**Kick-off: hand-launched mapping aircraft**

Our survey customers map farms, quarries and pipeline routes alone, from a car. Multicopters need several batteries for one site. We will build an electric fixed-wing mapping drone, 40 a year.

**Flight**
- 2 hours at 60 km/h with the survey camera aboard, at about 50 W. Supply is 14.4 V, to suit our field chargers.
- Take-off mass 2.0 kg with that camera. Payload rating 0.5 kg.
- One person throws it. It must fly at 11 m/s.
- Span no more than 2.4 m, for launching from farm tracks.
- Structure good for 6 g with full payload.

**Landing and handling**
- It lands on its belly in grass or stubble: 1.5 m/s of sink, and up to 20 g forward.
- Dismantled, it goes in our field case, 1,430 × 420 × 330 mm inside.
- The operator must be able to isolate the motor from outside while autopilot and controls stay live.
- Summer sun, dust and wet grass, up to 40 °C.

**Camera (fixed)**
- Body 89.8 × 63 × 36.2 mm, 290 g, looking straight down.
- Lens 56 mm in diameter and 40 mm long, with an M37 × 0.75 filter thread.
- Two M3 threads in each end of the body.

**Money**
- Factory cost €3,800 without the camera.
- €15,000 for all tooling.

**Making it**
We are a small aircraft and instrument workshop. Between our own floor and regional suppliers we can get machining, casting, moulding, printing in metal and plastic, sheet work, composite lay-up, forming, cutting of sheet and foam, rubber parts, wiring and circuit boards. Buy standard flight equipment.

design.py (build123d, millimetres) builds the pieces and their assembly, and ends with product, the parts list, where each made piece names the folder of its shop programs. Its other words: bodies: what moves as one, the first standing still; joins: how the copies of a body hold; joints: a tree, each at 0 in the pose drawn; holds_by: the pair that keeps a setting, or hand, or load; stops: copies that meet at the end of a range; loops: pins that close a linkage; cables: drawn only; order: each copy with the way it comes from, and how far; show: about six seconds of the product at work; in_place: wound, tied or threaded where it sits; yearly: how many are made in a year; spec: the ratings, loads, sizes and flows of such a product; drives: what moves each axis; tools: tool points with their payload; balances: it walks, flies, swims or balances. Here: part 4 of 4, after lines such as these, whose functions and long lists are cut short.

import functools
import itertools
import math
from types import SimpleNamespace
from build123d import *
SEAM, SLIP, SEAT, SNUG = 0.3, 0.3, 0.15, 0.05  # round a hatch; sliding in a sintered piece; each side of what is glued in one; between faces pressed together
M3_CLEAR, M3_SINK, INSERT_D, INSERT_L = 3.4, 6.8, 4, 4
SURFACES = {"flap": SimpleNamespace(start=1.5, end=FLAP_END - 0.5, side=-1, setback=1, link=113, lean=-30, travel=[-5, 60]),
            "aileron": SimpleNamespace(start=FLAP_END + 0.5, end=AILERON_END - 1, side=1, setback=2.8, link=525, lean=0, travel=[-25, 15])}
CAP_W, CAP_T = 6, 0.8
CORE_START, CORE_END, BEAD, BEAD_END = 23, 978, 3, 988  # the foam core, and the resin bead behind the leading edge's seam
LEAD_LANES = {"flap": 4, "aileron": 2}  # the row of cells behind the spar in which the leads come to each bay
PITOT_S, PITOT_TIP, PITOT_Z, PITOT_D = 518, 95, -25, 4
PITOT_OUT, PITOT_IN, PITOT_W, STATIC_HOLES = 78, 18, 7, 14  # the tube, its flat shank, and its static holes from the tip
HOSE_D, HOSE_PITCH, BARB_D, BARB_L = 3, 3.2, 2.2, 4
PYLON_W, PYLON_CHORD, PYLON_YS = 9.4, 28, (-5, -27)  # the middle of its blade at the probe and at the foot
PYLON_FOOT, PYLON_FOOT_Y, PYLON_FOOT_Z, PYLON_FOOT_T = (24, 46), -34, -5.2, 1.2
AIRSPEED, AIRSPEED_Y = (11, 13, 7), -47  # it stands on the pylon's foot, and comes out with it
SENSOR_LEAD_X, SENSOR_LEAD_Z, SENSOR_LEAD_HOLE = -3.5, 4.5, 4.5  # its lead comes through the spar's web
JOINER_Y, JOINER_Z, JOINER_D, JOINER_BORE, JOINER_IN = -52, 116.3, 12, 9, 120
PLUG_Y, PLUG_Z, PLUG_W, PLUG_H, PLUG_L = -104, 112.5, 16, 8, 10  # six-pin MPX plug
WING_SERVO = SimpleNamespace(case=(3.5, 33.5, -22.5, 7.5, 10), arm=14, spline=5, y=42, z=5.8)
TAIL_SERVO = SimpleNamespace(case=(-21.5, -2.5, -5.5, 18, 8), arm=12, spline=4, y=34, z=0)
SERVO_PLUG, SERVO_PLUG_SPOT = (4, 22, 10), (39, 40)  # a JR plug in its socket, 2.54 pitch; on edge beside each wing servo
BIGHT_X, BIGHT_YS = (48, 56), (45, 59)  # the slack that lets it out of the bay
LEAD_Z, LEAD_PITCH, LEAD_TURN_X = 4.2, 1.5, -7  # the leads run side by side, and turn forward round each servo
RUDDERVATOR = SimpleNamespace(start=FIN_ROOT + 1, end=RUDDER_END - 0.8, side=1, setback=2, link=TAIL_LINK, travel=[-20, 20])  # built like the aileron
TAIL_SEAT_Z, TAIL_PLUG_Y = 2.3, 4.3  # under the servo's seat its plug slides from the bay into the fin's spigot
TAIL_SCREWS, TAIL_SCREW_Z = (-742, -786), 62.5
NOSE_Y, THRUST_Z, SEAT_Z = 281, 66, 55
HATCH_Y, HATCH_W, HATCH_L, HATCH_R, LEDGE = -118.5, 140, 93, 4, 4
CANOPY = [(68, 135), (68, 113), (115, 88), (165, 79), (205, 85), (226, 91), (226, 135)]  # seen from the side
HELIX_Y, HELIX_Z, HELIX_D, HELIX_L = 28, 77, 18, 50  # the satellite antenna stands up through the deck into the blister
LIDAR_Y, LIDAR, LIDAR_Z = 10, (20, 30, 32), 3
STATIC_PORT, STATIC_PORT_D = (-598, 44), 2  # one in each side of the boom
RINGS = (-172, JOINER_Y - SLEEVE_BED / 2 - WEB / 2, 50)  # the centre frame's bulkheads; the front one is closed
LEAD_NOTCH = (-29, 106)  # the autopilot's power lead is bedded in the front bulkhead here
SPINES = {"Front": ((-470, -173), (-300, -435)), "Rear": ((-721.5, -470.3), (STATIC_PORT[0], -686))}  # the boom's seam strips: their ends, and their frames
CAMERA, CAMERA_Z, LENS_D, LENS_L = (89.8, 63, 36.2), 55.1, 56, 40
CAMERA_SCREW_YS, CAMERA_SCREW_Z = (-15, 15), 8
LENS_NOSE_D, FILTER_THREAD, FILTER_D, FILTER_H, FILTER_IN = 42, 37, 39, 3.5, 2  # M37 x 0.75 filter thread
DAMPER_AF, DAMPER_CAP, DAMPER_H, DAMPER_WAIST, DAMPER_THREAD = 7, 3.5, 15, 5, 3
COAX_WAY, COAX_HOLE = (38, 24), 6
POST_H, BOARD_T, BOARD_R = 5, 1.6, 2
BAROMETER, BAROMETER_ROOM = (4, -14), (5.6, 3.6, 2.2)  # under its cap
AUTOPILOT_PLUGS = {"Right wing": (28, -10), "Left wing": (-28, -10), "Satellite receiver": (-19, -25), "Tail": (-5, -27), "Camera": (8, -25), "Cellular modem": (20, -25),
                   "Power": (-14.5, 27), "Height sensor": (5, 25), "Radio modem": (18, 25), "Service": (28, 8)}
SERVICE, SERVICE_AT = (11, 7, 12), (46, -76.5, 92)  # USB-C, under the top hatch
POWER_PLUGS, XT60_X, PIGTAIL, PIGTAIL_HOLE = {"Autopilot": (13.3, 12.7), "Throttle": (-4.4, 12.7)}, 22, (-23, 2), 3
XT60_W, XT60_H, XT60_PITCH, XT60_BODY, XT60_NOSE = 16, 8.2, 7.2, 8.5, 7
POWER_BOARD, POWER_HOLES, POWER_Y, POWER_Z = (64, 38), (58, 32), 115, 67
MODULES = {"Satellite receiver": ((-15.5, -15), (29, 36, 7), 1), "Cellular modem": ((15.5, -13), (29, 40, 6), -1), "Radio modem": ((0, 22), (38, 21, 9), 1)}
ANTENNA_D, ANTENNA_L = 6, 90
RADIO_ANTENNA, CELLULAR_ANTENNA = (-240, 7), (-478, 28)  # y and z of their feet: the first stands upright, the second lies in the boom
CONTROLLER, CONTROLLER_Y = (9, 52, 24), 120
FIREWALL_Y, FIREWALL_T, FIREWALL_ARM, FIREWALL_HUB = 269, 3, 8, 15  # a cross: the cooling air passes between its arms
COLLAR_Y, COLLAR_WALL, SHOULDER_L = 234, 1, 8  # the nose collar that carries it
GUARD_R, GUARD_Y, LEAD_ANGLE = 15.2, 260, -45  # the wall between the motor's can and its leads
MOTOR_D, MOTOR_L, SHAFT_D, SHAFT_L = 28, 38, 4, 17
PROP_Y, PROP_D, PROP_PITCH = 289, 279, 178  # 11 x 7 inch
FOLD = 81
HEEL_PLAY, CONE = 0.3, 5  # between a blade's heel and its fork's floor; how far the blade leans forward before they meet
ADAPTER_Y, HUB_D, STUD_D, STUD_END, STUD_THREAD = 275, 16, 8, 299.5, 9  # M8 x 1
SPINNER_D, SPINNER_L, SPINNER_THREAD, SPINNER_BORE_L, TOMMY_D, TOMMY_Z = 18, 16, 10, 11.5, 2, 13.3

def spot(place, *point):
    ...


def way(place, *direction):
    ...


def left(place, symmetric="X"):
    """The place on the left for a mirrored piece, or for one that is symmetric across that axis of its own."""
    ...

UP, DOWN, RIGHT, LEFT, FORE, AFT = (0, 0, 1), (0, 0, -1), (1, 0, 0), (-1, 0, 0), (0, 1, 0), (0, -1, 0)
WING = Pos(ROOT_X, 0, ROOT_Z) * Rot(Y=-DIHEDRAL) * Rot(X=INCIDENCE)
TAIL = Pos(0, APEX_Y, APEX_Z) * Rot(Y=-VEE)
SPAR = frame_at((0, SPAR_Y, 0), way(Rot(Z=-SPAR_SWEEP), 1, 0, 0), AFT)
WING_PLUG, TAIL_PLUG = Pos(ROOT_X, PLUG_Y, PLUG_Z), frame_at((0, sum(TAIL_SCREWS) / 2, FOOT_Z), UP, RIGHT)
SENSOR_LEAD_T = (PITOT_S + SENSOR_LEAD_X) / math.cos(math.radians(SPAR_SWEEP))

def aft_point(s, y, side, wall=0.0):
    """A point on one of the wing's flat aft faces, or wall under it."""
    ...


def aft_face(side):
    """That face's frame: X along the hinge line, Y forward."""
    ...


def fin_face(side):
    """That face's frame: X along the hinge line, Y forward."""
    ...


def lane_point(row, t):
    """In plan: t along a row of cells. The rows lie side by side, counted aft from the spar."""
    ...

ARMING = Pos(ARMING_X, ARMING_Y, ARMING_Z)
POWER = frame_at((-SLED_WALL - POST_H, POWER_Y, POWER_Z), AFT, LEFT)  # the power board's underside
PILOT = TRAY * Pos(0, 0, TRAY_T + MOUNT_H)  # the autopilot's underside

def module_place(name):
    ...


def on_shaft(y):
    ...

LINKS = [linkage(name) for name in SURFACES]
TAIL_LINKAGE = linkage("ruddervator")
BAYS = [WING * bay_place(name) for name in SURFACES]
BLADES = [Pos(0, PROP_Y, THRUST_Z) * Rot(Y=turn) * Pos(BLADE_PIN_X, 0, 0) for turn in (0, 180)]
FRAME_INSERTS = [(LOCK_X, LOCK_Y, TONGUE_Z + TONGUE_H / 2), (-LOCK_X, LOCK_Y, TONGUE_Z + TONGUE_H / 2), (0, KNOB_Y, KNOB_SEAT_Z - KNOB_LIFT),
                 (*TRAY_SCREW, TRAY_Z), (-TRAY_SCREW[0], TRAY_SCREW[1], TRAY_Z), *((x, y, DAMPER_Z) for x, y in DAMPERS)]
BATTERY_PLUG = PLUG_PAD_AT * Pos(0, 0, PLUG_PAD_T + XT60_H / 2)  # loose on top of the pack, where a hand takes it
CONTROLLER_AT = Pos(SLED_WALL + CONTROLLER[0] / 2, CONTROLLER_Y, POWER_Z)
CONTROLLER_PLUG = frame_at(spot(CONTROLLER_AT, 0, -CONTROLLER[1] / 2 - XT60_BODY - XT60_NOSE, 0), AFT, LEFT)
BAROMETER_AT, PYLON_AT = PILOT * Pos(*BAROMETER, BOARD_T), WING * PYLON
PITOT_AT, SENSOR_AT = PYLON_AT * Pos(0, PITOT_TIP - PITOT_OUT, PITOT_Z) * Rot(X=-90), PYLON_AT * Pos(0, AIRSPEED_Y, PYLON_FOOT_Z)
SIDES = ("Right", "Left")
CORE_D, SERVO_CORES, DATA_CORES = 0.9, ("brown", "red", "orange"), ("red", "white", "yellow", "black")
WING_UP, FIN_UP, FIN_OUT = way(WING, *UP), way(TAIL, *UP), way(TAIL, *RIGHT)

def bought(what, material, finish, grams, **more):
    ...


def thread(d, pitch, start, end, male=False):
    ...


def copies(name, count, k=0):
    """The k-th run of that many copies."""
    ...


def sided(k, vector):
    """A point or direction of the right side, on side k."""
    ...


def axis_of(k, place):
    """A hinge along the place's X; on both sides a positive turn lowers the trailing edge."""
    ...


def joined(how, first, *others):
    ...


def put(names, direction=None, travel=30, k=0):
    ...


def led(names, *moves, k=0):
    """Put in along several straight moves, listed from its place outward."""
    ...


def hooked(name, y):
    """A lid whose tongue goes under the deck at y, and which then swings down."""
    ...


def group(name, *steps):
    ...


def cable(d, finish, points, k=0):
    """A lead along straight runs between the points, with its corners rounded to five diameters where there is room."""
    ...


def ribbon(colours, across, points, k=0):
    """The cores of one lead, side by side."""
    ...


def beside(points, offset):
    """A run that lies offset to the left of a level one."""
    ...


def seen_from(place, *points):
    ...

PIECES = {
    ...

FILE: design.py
    "Cellular modem": bought("LTE modem module, 5 V 2 W", "FR4", "steel", 10),
    "Radio modem": bought("868 MHz radio modem with AES-256, 5 V 2 W", "FR4", "steel", 8),
    "Stick antenna": bought("coil-loaded dipole antenna 6 x 90 with coaxial lead", "ABS", "black plastic", 4),
    "Satellite antenna": bought("multi-band GNSS helix antenna 18 x 50, needs no ground plane, with coaxial lead", "ABS", "black plastic", 8),
    "Height sensor": bought("laser rangefinder 100 m, I2C, 5 V 0.5 W", "ABS", "black plastic", 12),
    "Airspeed sensor": bought("differential pressure sensor module, I2C, 6 V 0.03 W", "PBT-GF30", "black plastic", 1.5),
    "Pitot tube": bought("pitot-static tube 4 x 100 with two hose barbs", "brass", "brass", 7),
    "Camera": bought("mapping camera, 24 MP APS-C, with 25 mm lens, 5 V 4 W", "aluminium", "black paint", 290,
                     threads=[thread(3, 0.5, (k * CAMERA[0] / 2, y, CAMERA_SCREW_Z), (k * (CAMERA[0] / 2 - 6), y, CAMERA_SCREW_Z)) for k in (1, -1) for y in CAMERA_SCREW_YS]
                     + [thread(FILTER_THREAD, 0.75, (0, 0, -LENS_L), (0, 0, -LENS_L + 3))]),
    "Camera damper": bought("waisted silicone mount 15 high, 3.3 N/mm, hexagon caps of 7 with M3 stud and nut", "silicone", "black rubber", 1.4,
                            threads=[thread(3, 0.5, (0, 0, 0), (0, 0, -INSERT_L), male=True), thread(3, 0.5, (0, 0, DAMPER_H), (0, 0, DAMPER_H - DAMPER_THREAD))]),
    "Autopilot mount": bought("pull-through silicone mount 6 x 8, 0.4 N/mm, for holes of 2.4", "silicone", "black rubber", 0.15),
    "Camera window": bought("screw-in protection filter M37 x 0.75", "glass", "clear", 5, threads=[thread(FILTER_THREAD, 0.75, (0, 0, FILTER_IN), (0, 0, 0), male=True)]),

    **{name: {"bought": "INSERT M3x4"} for name in ("Frame insert", "Keel insert", "Tail insert", "Hatch insert")},
    **{f"{where} screw": {"bought": "TAPPING 2.2x6.5"} for where in ("Servo", "Cover", "Pylon", "Power board", "Module")},
    **{f"{where} screw": {"bought": "ISO7380 M3x6"} for where in ("Motor", "Tray", "Camera")},
    "Damper screw": {"bought": "ISO7380 M3x4"},
    "Tail screw": {"bought": "ISO7380 M3x10"},
    "Wing lock screw": {"bought": "ISO10642 M3x12"},
    "Sled screw": {"bought": "ISO10642 M3x8"},
    "Set screw": {"bought": "ISO4026 M3x4"},
    "Blade nut": {"bought": "ISO10511 M3"},
    "Push rod": {"bought": "ROD M2x25"},
    "Tail rod": {"bought": "ROD M2x20", "finish": "blackened steel"},
    "Incidence pin": {"bought": "ISO2338 3x20"},
    "Drive pin": {"bought": "ISO2338 2x6"},
    "Magnet": {"bought": "MAGNET 5x2"},
    "Camera buffer": {"bought": "FOOT 8x8"},
}
PIECES["Propeller adapter"]["threads"] = [thread(STUD_D, 1, (0, 0, STUD_END - ADAPTER_Y), (0, 0, STUD_END - ADAPTER_Y - STUD_THREAD), male=True)]
PIECES["Spinner nut"]["threads"] = [thread(STUD_D, 1, (0, 0, 0), (0, 0, SPINNER_THREAD))]


def surface_copies(k, i):
    """The upper skin, lower skin, spar, horn and ribs of a flap (i = 0) or an aileron."""
    name = ("Flap", "Aileron")[i]
    return [f"{name} {part}-{k + 1}" for part in ("upper skin", "lower skin", "spar", "horn")] + [f"{name} {('root', 'tip')[i]} rib-{k + 1}", f"Split rib-{2 * k + i + 1}"]


def control(k, name, link, travel, strip, servo, arm, rated, peak):
    """A surface on its fabric hinge, and the servo and rod that set it."""
    name = f"{SIDES[k].lower()} {name}"
    return SimpleNamespace(
        joints=[{"name": name, "type": "hinge", "on": "frame", "moves": name, **axis_of(k, link.hinge), "range": travel, "flexes": strip},
                {"name": f"{name} servo", "type": "hinge", "on": "frame", "moves": f"{name} arm", **axis_of(k, link.arm)},
                {"name": f"{name} horn", "type": "hinge", "on": name, "moves": f"{name} rod", **axis_of(k, link.rod)}],
        loop={"between": [f"{name} rod", f"{name} arm"], **axis_of(k, link.rod * Pos(0, link.length, 0))},
        drive={"joint": name, "by": [servo, arm], "rated": rated, "peak": peak, "speed": 400})


def push_rod(k, body, link, rod, clevises, pins):
    """A threaded rod with a clevis at each end, which set the surface's neutral."""
    return SimpleNamespace(members=[rod, *clevises, *pins], joins=[*([clevis, pin, "press"] for clevis, pin in zip(clevises, pins)), *joined("glue", rod, *clevises)],
                           group=group(f"{body} link", put(rod), put(clevises[0], way(link.rod, *AFT), 15, k), put(clevises[1], way(link.rod, *FORE), 15, k)),
                           fitting=[put(f"@{body} link", way(link.case, *DOWN), k=k), put(pins, way(link.rod, *LEFT), 8, k)])


def wing_panel(k):
    """One wing's bodies, controls, joins, steps and leads."""
    side, n = SIDES[k], k + 1
    upper, lower, box, core, bead = (f"{side} {name}-1" for name in ("upper skin", "lower skin", "root box", "wing core", "nose bead"))
    top_cap, bottom_cap, web, rear_spar, tip_rib, sleeve, plug = (f"{name}-{n}" for name in ("Upper spar cap", "Lower spar cap", "Spar web", "Rear spar", "Tip rib", "Wing sleeve", "Wing plug"))
    pins, frames, covers = copies("Incidence pin", 2, k), copies(f"{side} servo frame", 2), copies(f"{side} servo cover", 2)
    pitot = ["Pitot mount-1"] * k
    panel = SimpleNamespace(bodies={}, controls=[], steps=[], cables=[], joins=[
        *joined("glue", lower, upper, box, core, bead, bottom_cap, rear_spar, tip_rib, *frames, *pitot), *joined("glue", upper, box, core, bead, top_cap, rear_spar, tip_rib, *pitot),
        *joined("glue", web, top_cap, bottom_cap, box), *joined("glue", box, top_cap, bottom_cap, sleeve, plug, *pins)])
    fitting = []
    for i, (name, link) in enumerate(zip(SURFACES, LINKS)):
        body, copy, below = f"{side.lower()} {name}", 2 * k + i, way(link.case, *DOWN)
        top, bottom, spar, horn, *ends = surface_copies(k, i)
        strip, servo, arm = f"{name.title()} hinge-{n}", f"Wing servo-{copy + 1}", f"Wing servo arm-{copy + 1}"
        rod = push_rod(k, body, link, f"Push rod-{copy + 1}", copies("Clevis", 2, copy), copies("Clevis pin", 2, copy))
        panel.bodies |= {body: surface_copies(k, i), f"{body} arm": [arm], f"{body} rod": rod.members}
        panel.controls.append(control(k, name, link, SURFACES[name].travel, strip, servo, arm, 0.18, 0.55))
        panel.joins += [*joined("glue", top, bottom, spar, horn, *ends), *joined("glue", bottom, spar, *ends), [spar, horn, "glue"], *joined("glue", strip, *((lower, bottom), (upper, top))[i]), *rod.joins]
        panel.steps += [group(body, put(bottom), put(horn, way(link.case, *FORE), 40, k), put(spar, WING_UP, k=k), put(ends, WING_UP, k=k), put(top, WING_UP, k=k)), rod.group]
        fitting += [put([servo, arm], below, k=k), put([f"Servo plug-{copy + 1}", *copies("Servo screw", 2, copy)], below, k=k), *rod.fitting,
                    put(covers[i], below, k=k), put(copies("Cover screw", 2, copy), below, k=k)]
        (x, y), half, x1, y0 = SERVO_PLUG_SPOT, SERVO_PLUG[1] / 2, WING_SERVO.case[1], WING_SERVO.y + WING_SERVO.case[2] + 5
        (inner, outer), (back, front) = BIGHT_X, BIGHT_YS
        bight = [(outer, front), (outer, back), (inner, back), (inner, front - 3), (x, front - 3), (x, y + half)]
        panel.cables += [*ribbon(SERVO_CORES, WING_UP, wing_lead(i - 1)[:5 + 3 * i] + seen_from(BAYS[i], *((*point, LEAD_Z) for point in bight)), k),
                         *ribbon(SERVO_CORES, WING_UP, seen_from(BAYS[i], (x, y - half, LEAD_Z), (x, y0, LEAD_Z), (x1, y0, LEAD_Z)), k)]
    if k:
        panel.joins += joined("glue", "Pitot pylon-1", "Pitot tube-1", "Airspeed sensor-1")
        panel.steps.append(group("pylon", put("Pitot pylon-1"), put("Pitot tube-1", way(PITOT_AT, *UP), k=k), put("Airspeed sensor-1", WING_UP, k=k)))
        fitting += [put("@pylon", -WING_UP, k=k), put(copies("Pylon screw", 2), -WING_UP, k=k)]
        panel.cables += pylon_cables()
    lay = lambda *names: [put(name, WING_UP, k=k) for name in names]
    panel.steps += [group(f"{side} root", put(box), put([sleeve, plug, *pins], LEFT, JOINER_IN + 10, k)),
                    group(f"{side} wing", put(lower), *lay(bottom_cap, f"@{side} root", web, top_cap, rear_spar, tip_rib, frames, *pitot, f"Flap hinge-{n}", f"Aileron hinge-{n}", core),
                          {**put(bead), "in_place": "poured"}, *lay(upper),
                          put(f"@{side.lower()} flap", way(WING * aft_face(-1), *AFT), 60, k), put(f"@{side.lower()} aileron", way(WING * aft_face(1), *AFT), 60, k), *fitting)]
    return panel

def wing_lead(lane):
    """From a wing's plug through the core's cells, round the front of the flap's servo and on to that of the aileron's. Lane -1 is the aftmost."""
    flap, aileron = (surface.link for surface in SURFACES.values())
    in_cell = lambda name, t: spot(WING, aft_point(*tuple(lane_point(LEAD_LANES[name], t))[:2], -1, LEAD_Z))
    return beside([*seen_from(WING_PLUG, (PLUG_L, 0, 0), (PLUG_L + 4, 0, 0)), in_cell("flap", CORE_START + 3), in_cell("flap", flap + LEAD_TURN_X),
                   spot(BAYS[0], LEAD_TURN_X, BIGHT_YS[1] + LEAD_PITCH, LEAD_Z), in_cell("aileron", flap + BIGHT_X[1]), in_cell("aileron", aileron + LEAD_TURN_X),
                   spot(BAYS[1], LEAD_TURN_X, BIGHT_YS[1], LEAD_Z)], lane * LEAD_PITCH)


def pylon_cables():
    """The sensor's lead, with a bight that lets the pylon down, and the two hoses inside the pylon."""
    barbs, bight, socket = PITOT_TIP - PITOT_OUT - PITOT_IN - BARB_L, PYLON_YS[1] + 8, AIRSPEED_Y + 3
    lead = [(SENSOR_LEAD_X, bight), (-SENSOR_LEAD_X, bight), (-SENSOR_LEAD_X, socket + 12), (0, socket + 6), (0, socket)]
    through_spar = [spot(WING * SPAR, SENSOR_LEAD_T, SENSOR_LEAD_Z, CAP_W), *seen_from(PYLON_AT, *((*point, SENSOR_LEAD_Z) for point in lead))]
    sensor_z = PYLON_FOOT_Z + AIRSPEED[2] / 2
    hose = [(barbs, PITOT_Z), (barbs - 5, PITOT_Z), (PYLON_YS[1], sensor_z), (AIRSPEED_Y + AIRSPEED[1] / 2 + BARB_L, sensor_z)]
    return [*ribbon(DATA_CORES, WING_UP, wing_lead(1)[:-1] + through_spar, 1),
            *(cable(HOSE_D, "clear", seen_from(PYLON_AT, *((k * HOSE_PITCH / 2, *point) for point in hose)), 1) for k in (1, -1))]


def tail_half(k):
    """A fin is glued on with only its pigtail in it; plug and servo then go in through the bay, and can come out again."""
    side, n = SIDES[k], k + 1
    fin, cover = (f"{side} {name}-1" for name in ("fin", "tail servo cover"))
    strip, servo, arm, plug = (f"{name}-{n}" for name in ("Ruddervator hinge", "Tail servo", "Tail servo arm", "Tail servo plug"))
    top, bottom, spar, horn, doubler, *ends = members = [f"Ruddervator {part}-{n}" for part in ("upper skin", "lower skin", "spar", "horn", "doubler", "root rib", "tip rib")]
    body, link, aft = f"{side.lower()} ruddervator", TAIL_LINKAGE, way(TAIL * fin_face(1), *AFT)
    rod = push_rod(k, body, link, f"Tail rod-{n}", copies("Tail clevis", 2, k), copies("Tail clevis pin", 2, k))
    case, middle, (rear, front) = TAIL_SERVO.case[0], TAIL_SERVO.case[0] - SLIP - SERVO_PLUG[2] / 2, (TAIL_PLUG_Y + end * SERVO_PLUG[1] / 2 for end in (-1, 1))
    lead = [(case, front + 1.5), (case - 3, front + 1.5), (case - 3, front + 20), (case - 9, front + 20), (case - 9, front + 11), (middle, front + 5), (middle, front)]
    pigtail = seen_from(TAIL_PLUG, (PLUG_L, -4, 2.5)) + seen_from(TAIL, (7, -46, 0), (7, -17, 0), (13, -17, 0), (10, -30, 0), (10, -68, 0))
    return SimpleNamespace(
        bodies={body: members, f"{body} arm": [arm], f"{body} rod": rod.members},
        controls=[control(k, "ruddervator", link, RUDDERVATOR.travel, strip, servo, arm, 0.12, 0.38)],
        joins=[*joined("glue", fin, "Tail saddle-1", strip, servo), *joined("glue", top, bottom, spar, horn, doubler, *ends), *joined("glue", bottom, spar, *ends),
               [doubler, strip, "glue"], [cover, servo, "glue"], *rod.joins],
        steps=[group(body, put(bottom), put(horn, way(link.case, *FORE), 40, k), put(spar, FIN_UP, k=k), put(ends, FIN_UP, k=k), put(top, FIN_UP, k=k), put(doubler, -aft, 10, k)),
               rod.group, group(f"{side} fin", put(fin), put(strip, aft, 60, k), put(f"@{body}", aft, 60, k))],
        fitting=[led(plug, way(link.case, SERVO_PLUG[2] + 4, 0, 0), -20 * FIN_UP, k=k), put([servo, arm], -FIN_UP, k=k), put(cover, -FIN_UP, k=k), *rod.fitting],
        cables=[*ribbon(SERVO_CORES, FIN_UP, seen_from(link.case, *((*point, 0) for point in lead)), k),
                *ribbon(SERVO_CORES, FIN_UP, pigtail + seen_from(link.case, (middle, rear - 11, 0), (middle, rear, 0)), k)])


def from_autopilot(name, rise, *points):
    x, y = AUTOPILOT_PLUGS[name]
    return [*seen_from(PILOT, (x, y, BOARD_T), (x, y, BOARD_T + rise)), *points]


def module_edge(name, x, end):
    """A point on the forward (end = 1) or the aft face of a module's can."""
    _, length, height = MODULES[name][1]
    return spot(module_place(name), x, -end * (length / 2 - 3), (height + BOARD_T) / 2)


def signal_cables():
    """The leads and the static hose to the tray have the slack for it to slide out under the top hatch."""
    board_edge = lambda name, up: spot(POWER, POWER_PLUGS[name][0], POWER_PLUGS[name][1] + up, BOARD_T + 2.5)
    socket_top, radio_y, (cellular_y, cellular_z) = CAMERA_Z + CAMERA[2], RADIO_ANTENNA[0], CELLULAR_ANTENNA
    leads = [cable(3, "black plastic", from_autopilot(name, 22, (k * 40, PLUG_Y, 110), spot(place, -PLUG_L - 8, 0, 0), spot(place, -PLUG_L, 0, 0)))
             for name, k, place in (("Right wing", 1, WING_PLUG), ("Left wing", -1, left(WING_PLUG, "Z")))]
    notch_x, notch_z = LEAD_NOTCH
    slack = [(notch_x, y, z) for y, z in ((10, 99), (10, 42), (32, 42), (32, notch_z), (RINGS[2] + 12, notch_z))]
    round_pack = [(-24, 108, 90), (-24, 70, 90), (24, 70, 90), (24, CONTROLLER_Y, 90)]  # the throttle's lead passes behind the pack, which lifts out past it
    leads += [cable(3.2, "black plastic", from_autopilot("Power", 22, *slack, board_edge("Autopilot", 20), board_edge("Autopilot", 0))),
              *ribbon(("black", "white"), (0.7, 0.7, 0.7), [board_edge("Throttle", 0), board_edge("Throttle", 10), *round_pack, spot(CONTROLLER_AT, 0, 0, CONTROLLER[2] / 2)])]
    boom = [(-14, RINGS[0], 97), (-20, radio_y, 80), (-8, -300, 62), (0, -435, 52), (-5, STATIC_PORT[0], 36), (0, -686, 40.5), (0, TAIL_SCREWS[0], 40)]
    ways = [from_autopilot("Tail", 25, *boom, *seen_from(TAIL_PLUG, (-PLUG_L - 7, 2, 0), (-PLUG_L, 2, 0))),
            from_autopilot("Camera", 29, (8, -101, socket_top + 12), (8, -101, socket_top)),
            from_autopilot("Height sensor", 18, (16, 10, 92), (16, 30, 92), (16, 30, 56), (0, LIDAR_Y, 50), (0, LIDAR_Y, LIDAR_Z + LIDAR[2])),
            from_autopilot("Service", 14, (41, -52, 84), (43, -68, 80), Vector(SERVICE_AT) - Vector(0, 0, 12), SERVICE_AT),
            from_autopilot("Radio modem", 16, (22, 7, 88), (8, 9, 56), module_edge("Radio modem", 8, 1)),
            *(from_autopilot(name, 14, (x, -76, 88), (x, -76, 57), module_edge(name, 0, -1)) for name, x in (("Satellite receiver", -16), ("Cellular modem", 16)))]
    leads += [core for points in ways for core in ribbon(DATA_CORES, RIGHT, points)]
    port_y, port_z = STATIC_PORT
    leads.append(cable(HOSE_D, "clear", [*seen_from(BAROMETER_AT, (0, 0, BAROMETER_ROOM[2] + 1), (0, 0, 26)), (20, RINGS[1], 103), (20, RINGS[0], 97), (20, radio_y, 78), (10, -300, 62),
                                         (6, -435, 52), (0, port_y + 40, port_z), (0, port_y + 3, port_z)]))
    past_camera = [(COAX_WAY[0], y, COAX_WAY[1]) for y in (RINGS[1] + 10, RINGS[0] - 6)]
    feed_z = RADIO_ANTENNA[1] + ANTENNA_L / 2
    return leads + [
        cable(1.1, "grey plastic", [module_edge("Satellite receiver", -2, 1), (-20, -24, 55), (-18, 4, 52), (-17, 4, 18), (-17, 26, 18), (-17, 26, 58), (0, HELIX_Y, 62), (0, HELIX_Y, HELIX_Z)]),
        cable(1.1, "grey plastic", [module_edge("Cellular modem", 4, 1), (21, -23, 56), (33, -23, 50), *past_camera, (20, -260, 42), (6, -435, 38), (0, cellular_y + 12, cellular_z), (0, cellular_y, cellular_z)]),
        cable(1.1, "grey plastic", [module_edge("Radio modem", 4, -1), (5, -27, 55), (16, -29, 46), *past_camera, (0, radio_y + 18, feed_z), (0, radio_y + ANTENNA_D / 2, feed_z)], 1)]


def power_cables():
    end, pin, plug_z = POWER_BOARD[0] / 2, XT60_PITCH / 2, BATTERY_PLUG.position.Z
    leads = []
    for y, colour, (corner, *to_pack) in ((pin, "black plastic", (23, (24, 95, 100), (18.6, 83, 95))), (-pin, "red plastic", (19, (18, 95, 103), (11, 83, 98)))):
        pad = spot(POWER, PIGTAIL[0] - y, PIGTAIL[1], BOARD_T)
        leads += [cable(3.2, colour, [*seen_from(BATTERY_PLUG, (XT60_BODY, y, 0), (corner, y, 0)), *to_pack]),
                  cable(3.2, colour, [pad, (-37.9, pad.Y, pad.Z), (-33.5, POWER_Y + y, plug_z), spot(BATTERY_PLUG, -XT60_BODY - XT60_NOSE, y, 0)])]
    # The arming harness is soldered on the bench and goes in with its socket; it plugs into the power board and the controller.
    leads += [cable(3.2, "black plastic", [*seen_from(POWER, (end - 2, -pin, 4), (end + 28.5, -pin, 4)), *seen_from(CONTROLLER_PLUG, (XT60_BODY + 15.5, pin, 0), (XT60_BODY, pin, 0))]),
              cable(3.2, "red plastic", [*seen_from(POWER, (end - 2, pin, 4), (end + 21, pin, 4)), *seen_from(ARMING, (52, -2, 20.6), (52, pin, 0), (XT60_BODY, pin, 0))]),
              cable(3.2, "red plastic", [*seen_from(ARMING, (XT60_BODY, -pin, 0), (22, -pin, 0), (34, -6, -20)),
                                         *seen_from(CONTROLLER_PLUG, (XT60_BODY + 15.5, -37, 0), (XT60_BODY + 15.5, -pin, 0), (XT60_BODY, -pin, 0))])]
    guard, length = on_shaft(COLLAR_Y) * Rot(Z=-LEAD_ANGLE), FIREWALL_Y - COLLAR_Y
    for k in (-1, 0, 1):
        lane = -1.7 - 2.7 * k
        leads.append(cable(2.5, "black plastic", [*seen_from(CONTROLLER_AT, (0, CONTROLLER[1] / 2, 4 * k), (0, 50, 4 * k)), (24.5, 208, 54 + 3 * k),
                                                  *seen_from(guard, (24.5, lane, -8), (18.4, lane, length - 7.5), (math.sqrt(MOTOR_D ** 2 / 4 - lane ** 2), lane, length - 2.5))]))
    return leads


TAILS = [tail_half(0), tail_half(1)]
HALVES = [wing_panel(0), wing_panel(1), *TAILS]
CONTROLS = [one for half in HALVES for one in half.controls]
SHELLS = [f"{side} fuselage half-1" for side in SIDES]
FRAMES = ["Centre frame-1", "Nose collar-1", "Nose keel-1", "Front spine-1", "Rear spine-1", "Tail post-1"]
MODULE_COPIES = [f"{name}-1" for name in MODULES]
SHAFT_AT = [0, PROP_Y, THRUST_Z]

product = {
    "name": "Fixed-wing mapping drone",
    "yearly": 40,
    "pieces": PIECES,
    "bodies": {"frame": [],
               "propeller": ["Motor rotor-1", "Propeller adapter-1", "Yoke-1", "Spinner nut-1", *copies("Set screw", 2), *copies("Drive pin", 2), *copies("Blade screw", 2), *copies("Blade nut", 2)],
               **{f"{side.lower()} blade": [f"Propeller blade-{k + 1}"] for k, side in enumerate(SIDES)},
               **{name: members for half in HALVES for name, members in half.bodies.items()}},
    "joins": [[*SHELLS, "glue"], *(join for shell in SHELLS for join in joined("glue", shell, *FRAMES, "Belly skid-1", "Antenna blister-1", "Tail fairing-1")), ["Nose collar-1", "Firewall-1", "glue"],
              *joined("press", "Centre frame-1", *copies("Frame insert", len(FRAME_INSERTS))), *joined("press", "Nose keel-1", *copies("Keel insert", 2)),
              *joined("press", "Tail post-1", *copies("Tail insert", 2)), ["Top hatch-1", "Hatch insert-1", "press"], *joined("press", "Propeller adapter-1", *copies("Drive pin", 2)),
              *joined("glue", "Centre frame-1", "Centre sleeve-1", "Satellite antenna-1", "Arming socket-1", "Service socket-1", *copies("Wing socket", 2), *copies("Magnet", 2),
                      *copies("Camera buffer", 2), *copies("Tray pad", 2)),
              *(join for mount in copies("Autopilot mount", 4) for join in joined("snap", mount, "Avionics tray-1", "Autopilot board-1")), ["Autopilot board-1", "Barometer cap-1", "glue"],
              *([f"{name} spine-1", f"Stick antenna-{k + 1}", "glue"] for k, name in enumerate(SPINES)),
              *joined("glue", "Canopy-1", *copies("Magnet", 2, 1)), ["Magnet-1", "Magnet-3", "magnet"], ["Magnet-2", "Magnet-4", "magnet"],
              *joined("glue", "Belly skid-1", "Lens seal-1", "Height sensor-1"), ["Tail post-1", "Tail socket-1", "glue"], ["Tail saddle-1", "Tail plug-1", "glue"],
              *joined("glue", "Battery sled-1", "Motor controller-1", "Battery pad-1", *copies("Battery buffer", 2)), *joined("tie", "Battery strap-1", "Battery-1", "Battery sled-1"),
              ["Battery-1", "Plug pad-1", "glue"],
              *([f"{name} plug-1", f"{name} socket-1", "press"] for name in ("Battery", "Arming", "Controller")),
              *(join for half in HALVES for join in half.joins)],
    "joints": [{"name": "propeller", "type": "hinge", "on": "frame", "moves": "propeller", "at": SHAFT_AT, "axis": list(FORE)},
               *({"name": f"{side.lower()} blade", "type": "hinge", "on": "propeller", "moves": f"{side.lower()} blade", "at": sided(0, place.position), "axis": sided(0, way(place, *DOWN)),
                  "range": [-CONE, FOLD], "holds_by": "load"} for side, place in zip(SIDES, BLADES)),
               *(joint for one in CONTROLS for joint in one.joints)],
    "stops": [{"joint": f"{side.lower()} blade", "at": -CONE, "between": [f"Propeller blade-{k + 1}", "Yoke-1"]} for k, side in enumerate(SIDES)],
    "loops": [one.loop for one in CONTROLS],
    "drives": [{"joint": "propeller", "by": ["Motor stator-1", "Motor rotor-1"], "rated": 0.26, "peak": 0.32, "speed": 51000}, *(one.drive for one in CONTROLS)],
    "tools": [{"on": "Camera cradle-1", "at": [0, HATCH_Y, CAMERA_Z], "payload_kg": 0.5}],
    "balances": True,
    # Supply: the battery, 14.4 V and 32 A at launch. Its XT60 plug lies on top of it, and meets the power board's pigtail there; pulling it cuts everything.
    #   14.4 V, 28 A: through the board's shunt, its XT60, the arming plug and the controller's XT60, and on three leads with bullet plugs to the motor. The controller brakes and needs no encoder.
    #   6 V, 5 A, on a fuse of its own: from the power board to the autopilot, whose wing and tail plugs feed the six servos and the airspeed sensor through the MPX plugs. Each servo has its own sensor.
    #     On the autopilot a suppressor and 330 uF take what braking servos give back to the 6 V rail.
    #   5 V, 3 A, on a fuse of its own: the same way to the autopilot, and through a resettable fuse each to the satellite receiver, both modems, the height sensor and the camera.
    #   3.3 V: the processor's regulator bears 16 V, and runs from either rail, or from the USB service socket under the top hatch.
    # Cooling air passes only the nose bay, whose power board is varnished, and leaves by the gills. The one lead through the closed bulkhead behind it is bedded in silicone.
    # Stop: the arming plug, outside on the left under the wing, lies in the motor controller's red lead. It goes in last and comes out first; autopilot and servos stay powered.
    "cables": [*signal_cables(), *power_cables(), *(lead for half in HALVES for lead in half.cables)],
    "order": [*(step for half in HALVES for step in half.steps),
              group("tail", put("Tail saddle-1"), put("Tail plug-1", DOWN), *(put(f"@{side} fin", FIN_OUT, 20, k) for k, side in enumerate(SIDES)),
                    *(step for half in TAILS for step in half.fitting)),
              group("centre", put("Centre frame-1"), put([*copies("Frame insert", len(FRAME_INSERTS)), *copies("Magnet", 2)], UP, 8), put("Centre sleeve-1", RIGHT, 160),
                    put(copies("Camera buffer", 2), UP, 20), put(copies("Tray pad", 2), AFT, 12),
                    *(put(f"Wing socket-{k + 1}", RIGHT, 15, k) for k in (0, 1)), put("Arming socket-1", LEFT, 15), put("Service socket-1", UP, 15)),
              *(group(f"{name} spine", put(f"{name} spine-1"), put(f"Stick antenna-{k + 1}", RIGHT, 10)) for k, name in enumerate(SPINES)),
              group("nose", put("Nose collar-1"), put("Firewall-1", FORE)),
              group("keel", put("Nose keel-1"), put(copies("Keel insert", 2), UP)),
              group("post", put("Tail post-1"), put([*copies("Tail insert", 2), "Tail socket-1"], UP)),
              group("skid", put("Belly skid-1"), put(["Lens seal-1", "Height sensor-1"], UP)),
              group("hatch", put("Top hatch-1"), put("Hatch insert-1", DOWN, 10)),
              group("canopy", put("Canopy-1"), put(copies("Magnet", 2, 1), DOWN, 10)),
              group("sled", put("Battery sled-1"), put("Power board-1", LEFT), put(copies("Power board screw", 4), LEFT), put(["Motor controller-1", "Controller plug-1"], RIGHT), put(copies("Battery buffer", 2), FORE, 10)),
              group("battery", put(["Battery-1", "Battery plug-1"]), put("Plug pad-1", FORE)),
              group("avionics", put("Avionics tray-1"), put(MODULE_COPIES, DOWN), put(copies("Module screw", 6), DOWN), put(copies("Autopilot mount", 4), UP, 10),
                    put("Autopilot board-1", UP), put("Barometer cap-1", UP)),
              group("camera", put("Camera cradle-1"), put("Camera-1", UP, 60), *(put(copies("Camera screw", 2, k), RIGHT, 10, k) for k in (0, 1)), put("Camera window-1", DOWN, 10)),
              group("adapter", put("Propeller adapter-1"), put(copies("Drive pin", 2), FORE, 20)),
              group("propeller", put("Yoke-1"), *(step for k, place in enumerate(BLADES) for step in (
                  put(f"Propeller blade-{k + 1}", way(place, *RIGHT)), put(f"Blade screw-{k + 1}", way(place, *UP)), put(f"Blade nut-{k + 1}", way(place, *DOWN))))),
              put(SHELLS[1]), *(put(f"@{name}", RIGHT, 110) for name in ("centre", "nose", "keel", "Front spine", "Rear spine", "post")), put(SHELLS[0], RIGHT, 110),
              put("@skid", DOWN, 45), put("Satellite antenna-1", UP, 60), put(["Antenna blister-1", "Tail fairing-1"], UP),
              led(["Motor stator-1", "Motor rotor-1"], (0, -85, 0), (0, 0, 80)), put(copies("Motor screw", 4), FORE),
              led("@sled", (0, 0, 10), (0, 7, 0), (0, 0, 90)), put(copies("Sled screw", 2), UP, 80), led("Controller socket-1", (0, -XT60_NOSE - 2, 0), (0, 0, 29), (0, 25, 0), (0, 0, 40)),
              put("Battery pad-1", UP, 90), put("@battery", UP, 90),
              {**put("Battery strap-1"), "in_place": "threaded"}, put("Battery socket-1", LEFT, 10),
              led("@avionics", (0, -11.5, 0), (0, 0, 3), (0, -66.5, 0), (0, 0, 90)), put(copies("Tray screw", 2), UP, 70),
              put(copies("Camera damper", 4), UP, 100), put("@camera", UP, 130), put(copies("Damper screw", 4), UP, 90),
              put("@tail", UP), put(copies("Tail screw", 2), UP),
              put("Wing joiner-1", RIGHT, 290), *(put(f"@{side} wing", RIGHT, JOINER_IN + 10, k) for k, side in enumerate(SIDES)), put(copies("Wing lock screw", 2), UP),
              put("@adapter", FORE), put("Set screw-1", UP), put("Set screw-2", DOWN), put("@propeller", FORE), put("Spinner nut-1", FORE),
              hooked("@hatch", HATCH_Y + HATCH_L / 2), put("Hatch knob-1", UP), hooked("@canopy", CANOPY[-1][0]), put("Arming plug-1", LEFT)],
    "show": [{"move": {"propeller": 720, "right aileron": -25, "left aileron": 15, "right ruddervator": -15, "left ruddervator": 15}, "seconds": 1.2, "steady": True},
             {"move": {"propeller": 1440, "right aileron": 15, "left aileron": -25, "right ruddervator": 15, "left ruddervator": -15}, "seconds": 1.2, "steady": True},
             {"move": {"propeller": 2160, "right aileron": 0, "left aileron": 0, "right ruddervator": -20, "left ruddervator": -20}, "seconds": 1.2, "steady": True},
             {"move": {"right blade": FOLD, "left blade": FOLD, "right ruddervator": 0, "left ruddervator": 0}, "seconds": 1},
             {"move": {"right flap": 60, "left flap": 60, "right aileron": -25, "left aileron": -25, "right ruddervator": 10, "left ruddervator": 10}, "seconds": 1.5}],
    "spec": {"grams": 2000, "volts": 14.4, "watts": 50, "run_hours": 2, "size": [2150, None, None],
             "loads": [{"on": f"Spar web-{k + 1}", "newtons": 76, "way": list(UP), "at": sided(k, spot(WING * SPAR, 420, 5, 0))} for k in (0, 1)]},  # each wing's lift at 6 g, with the full payload
}
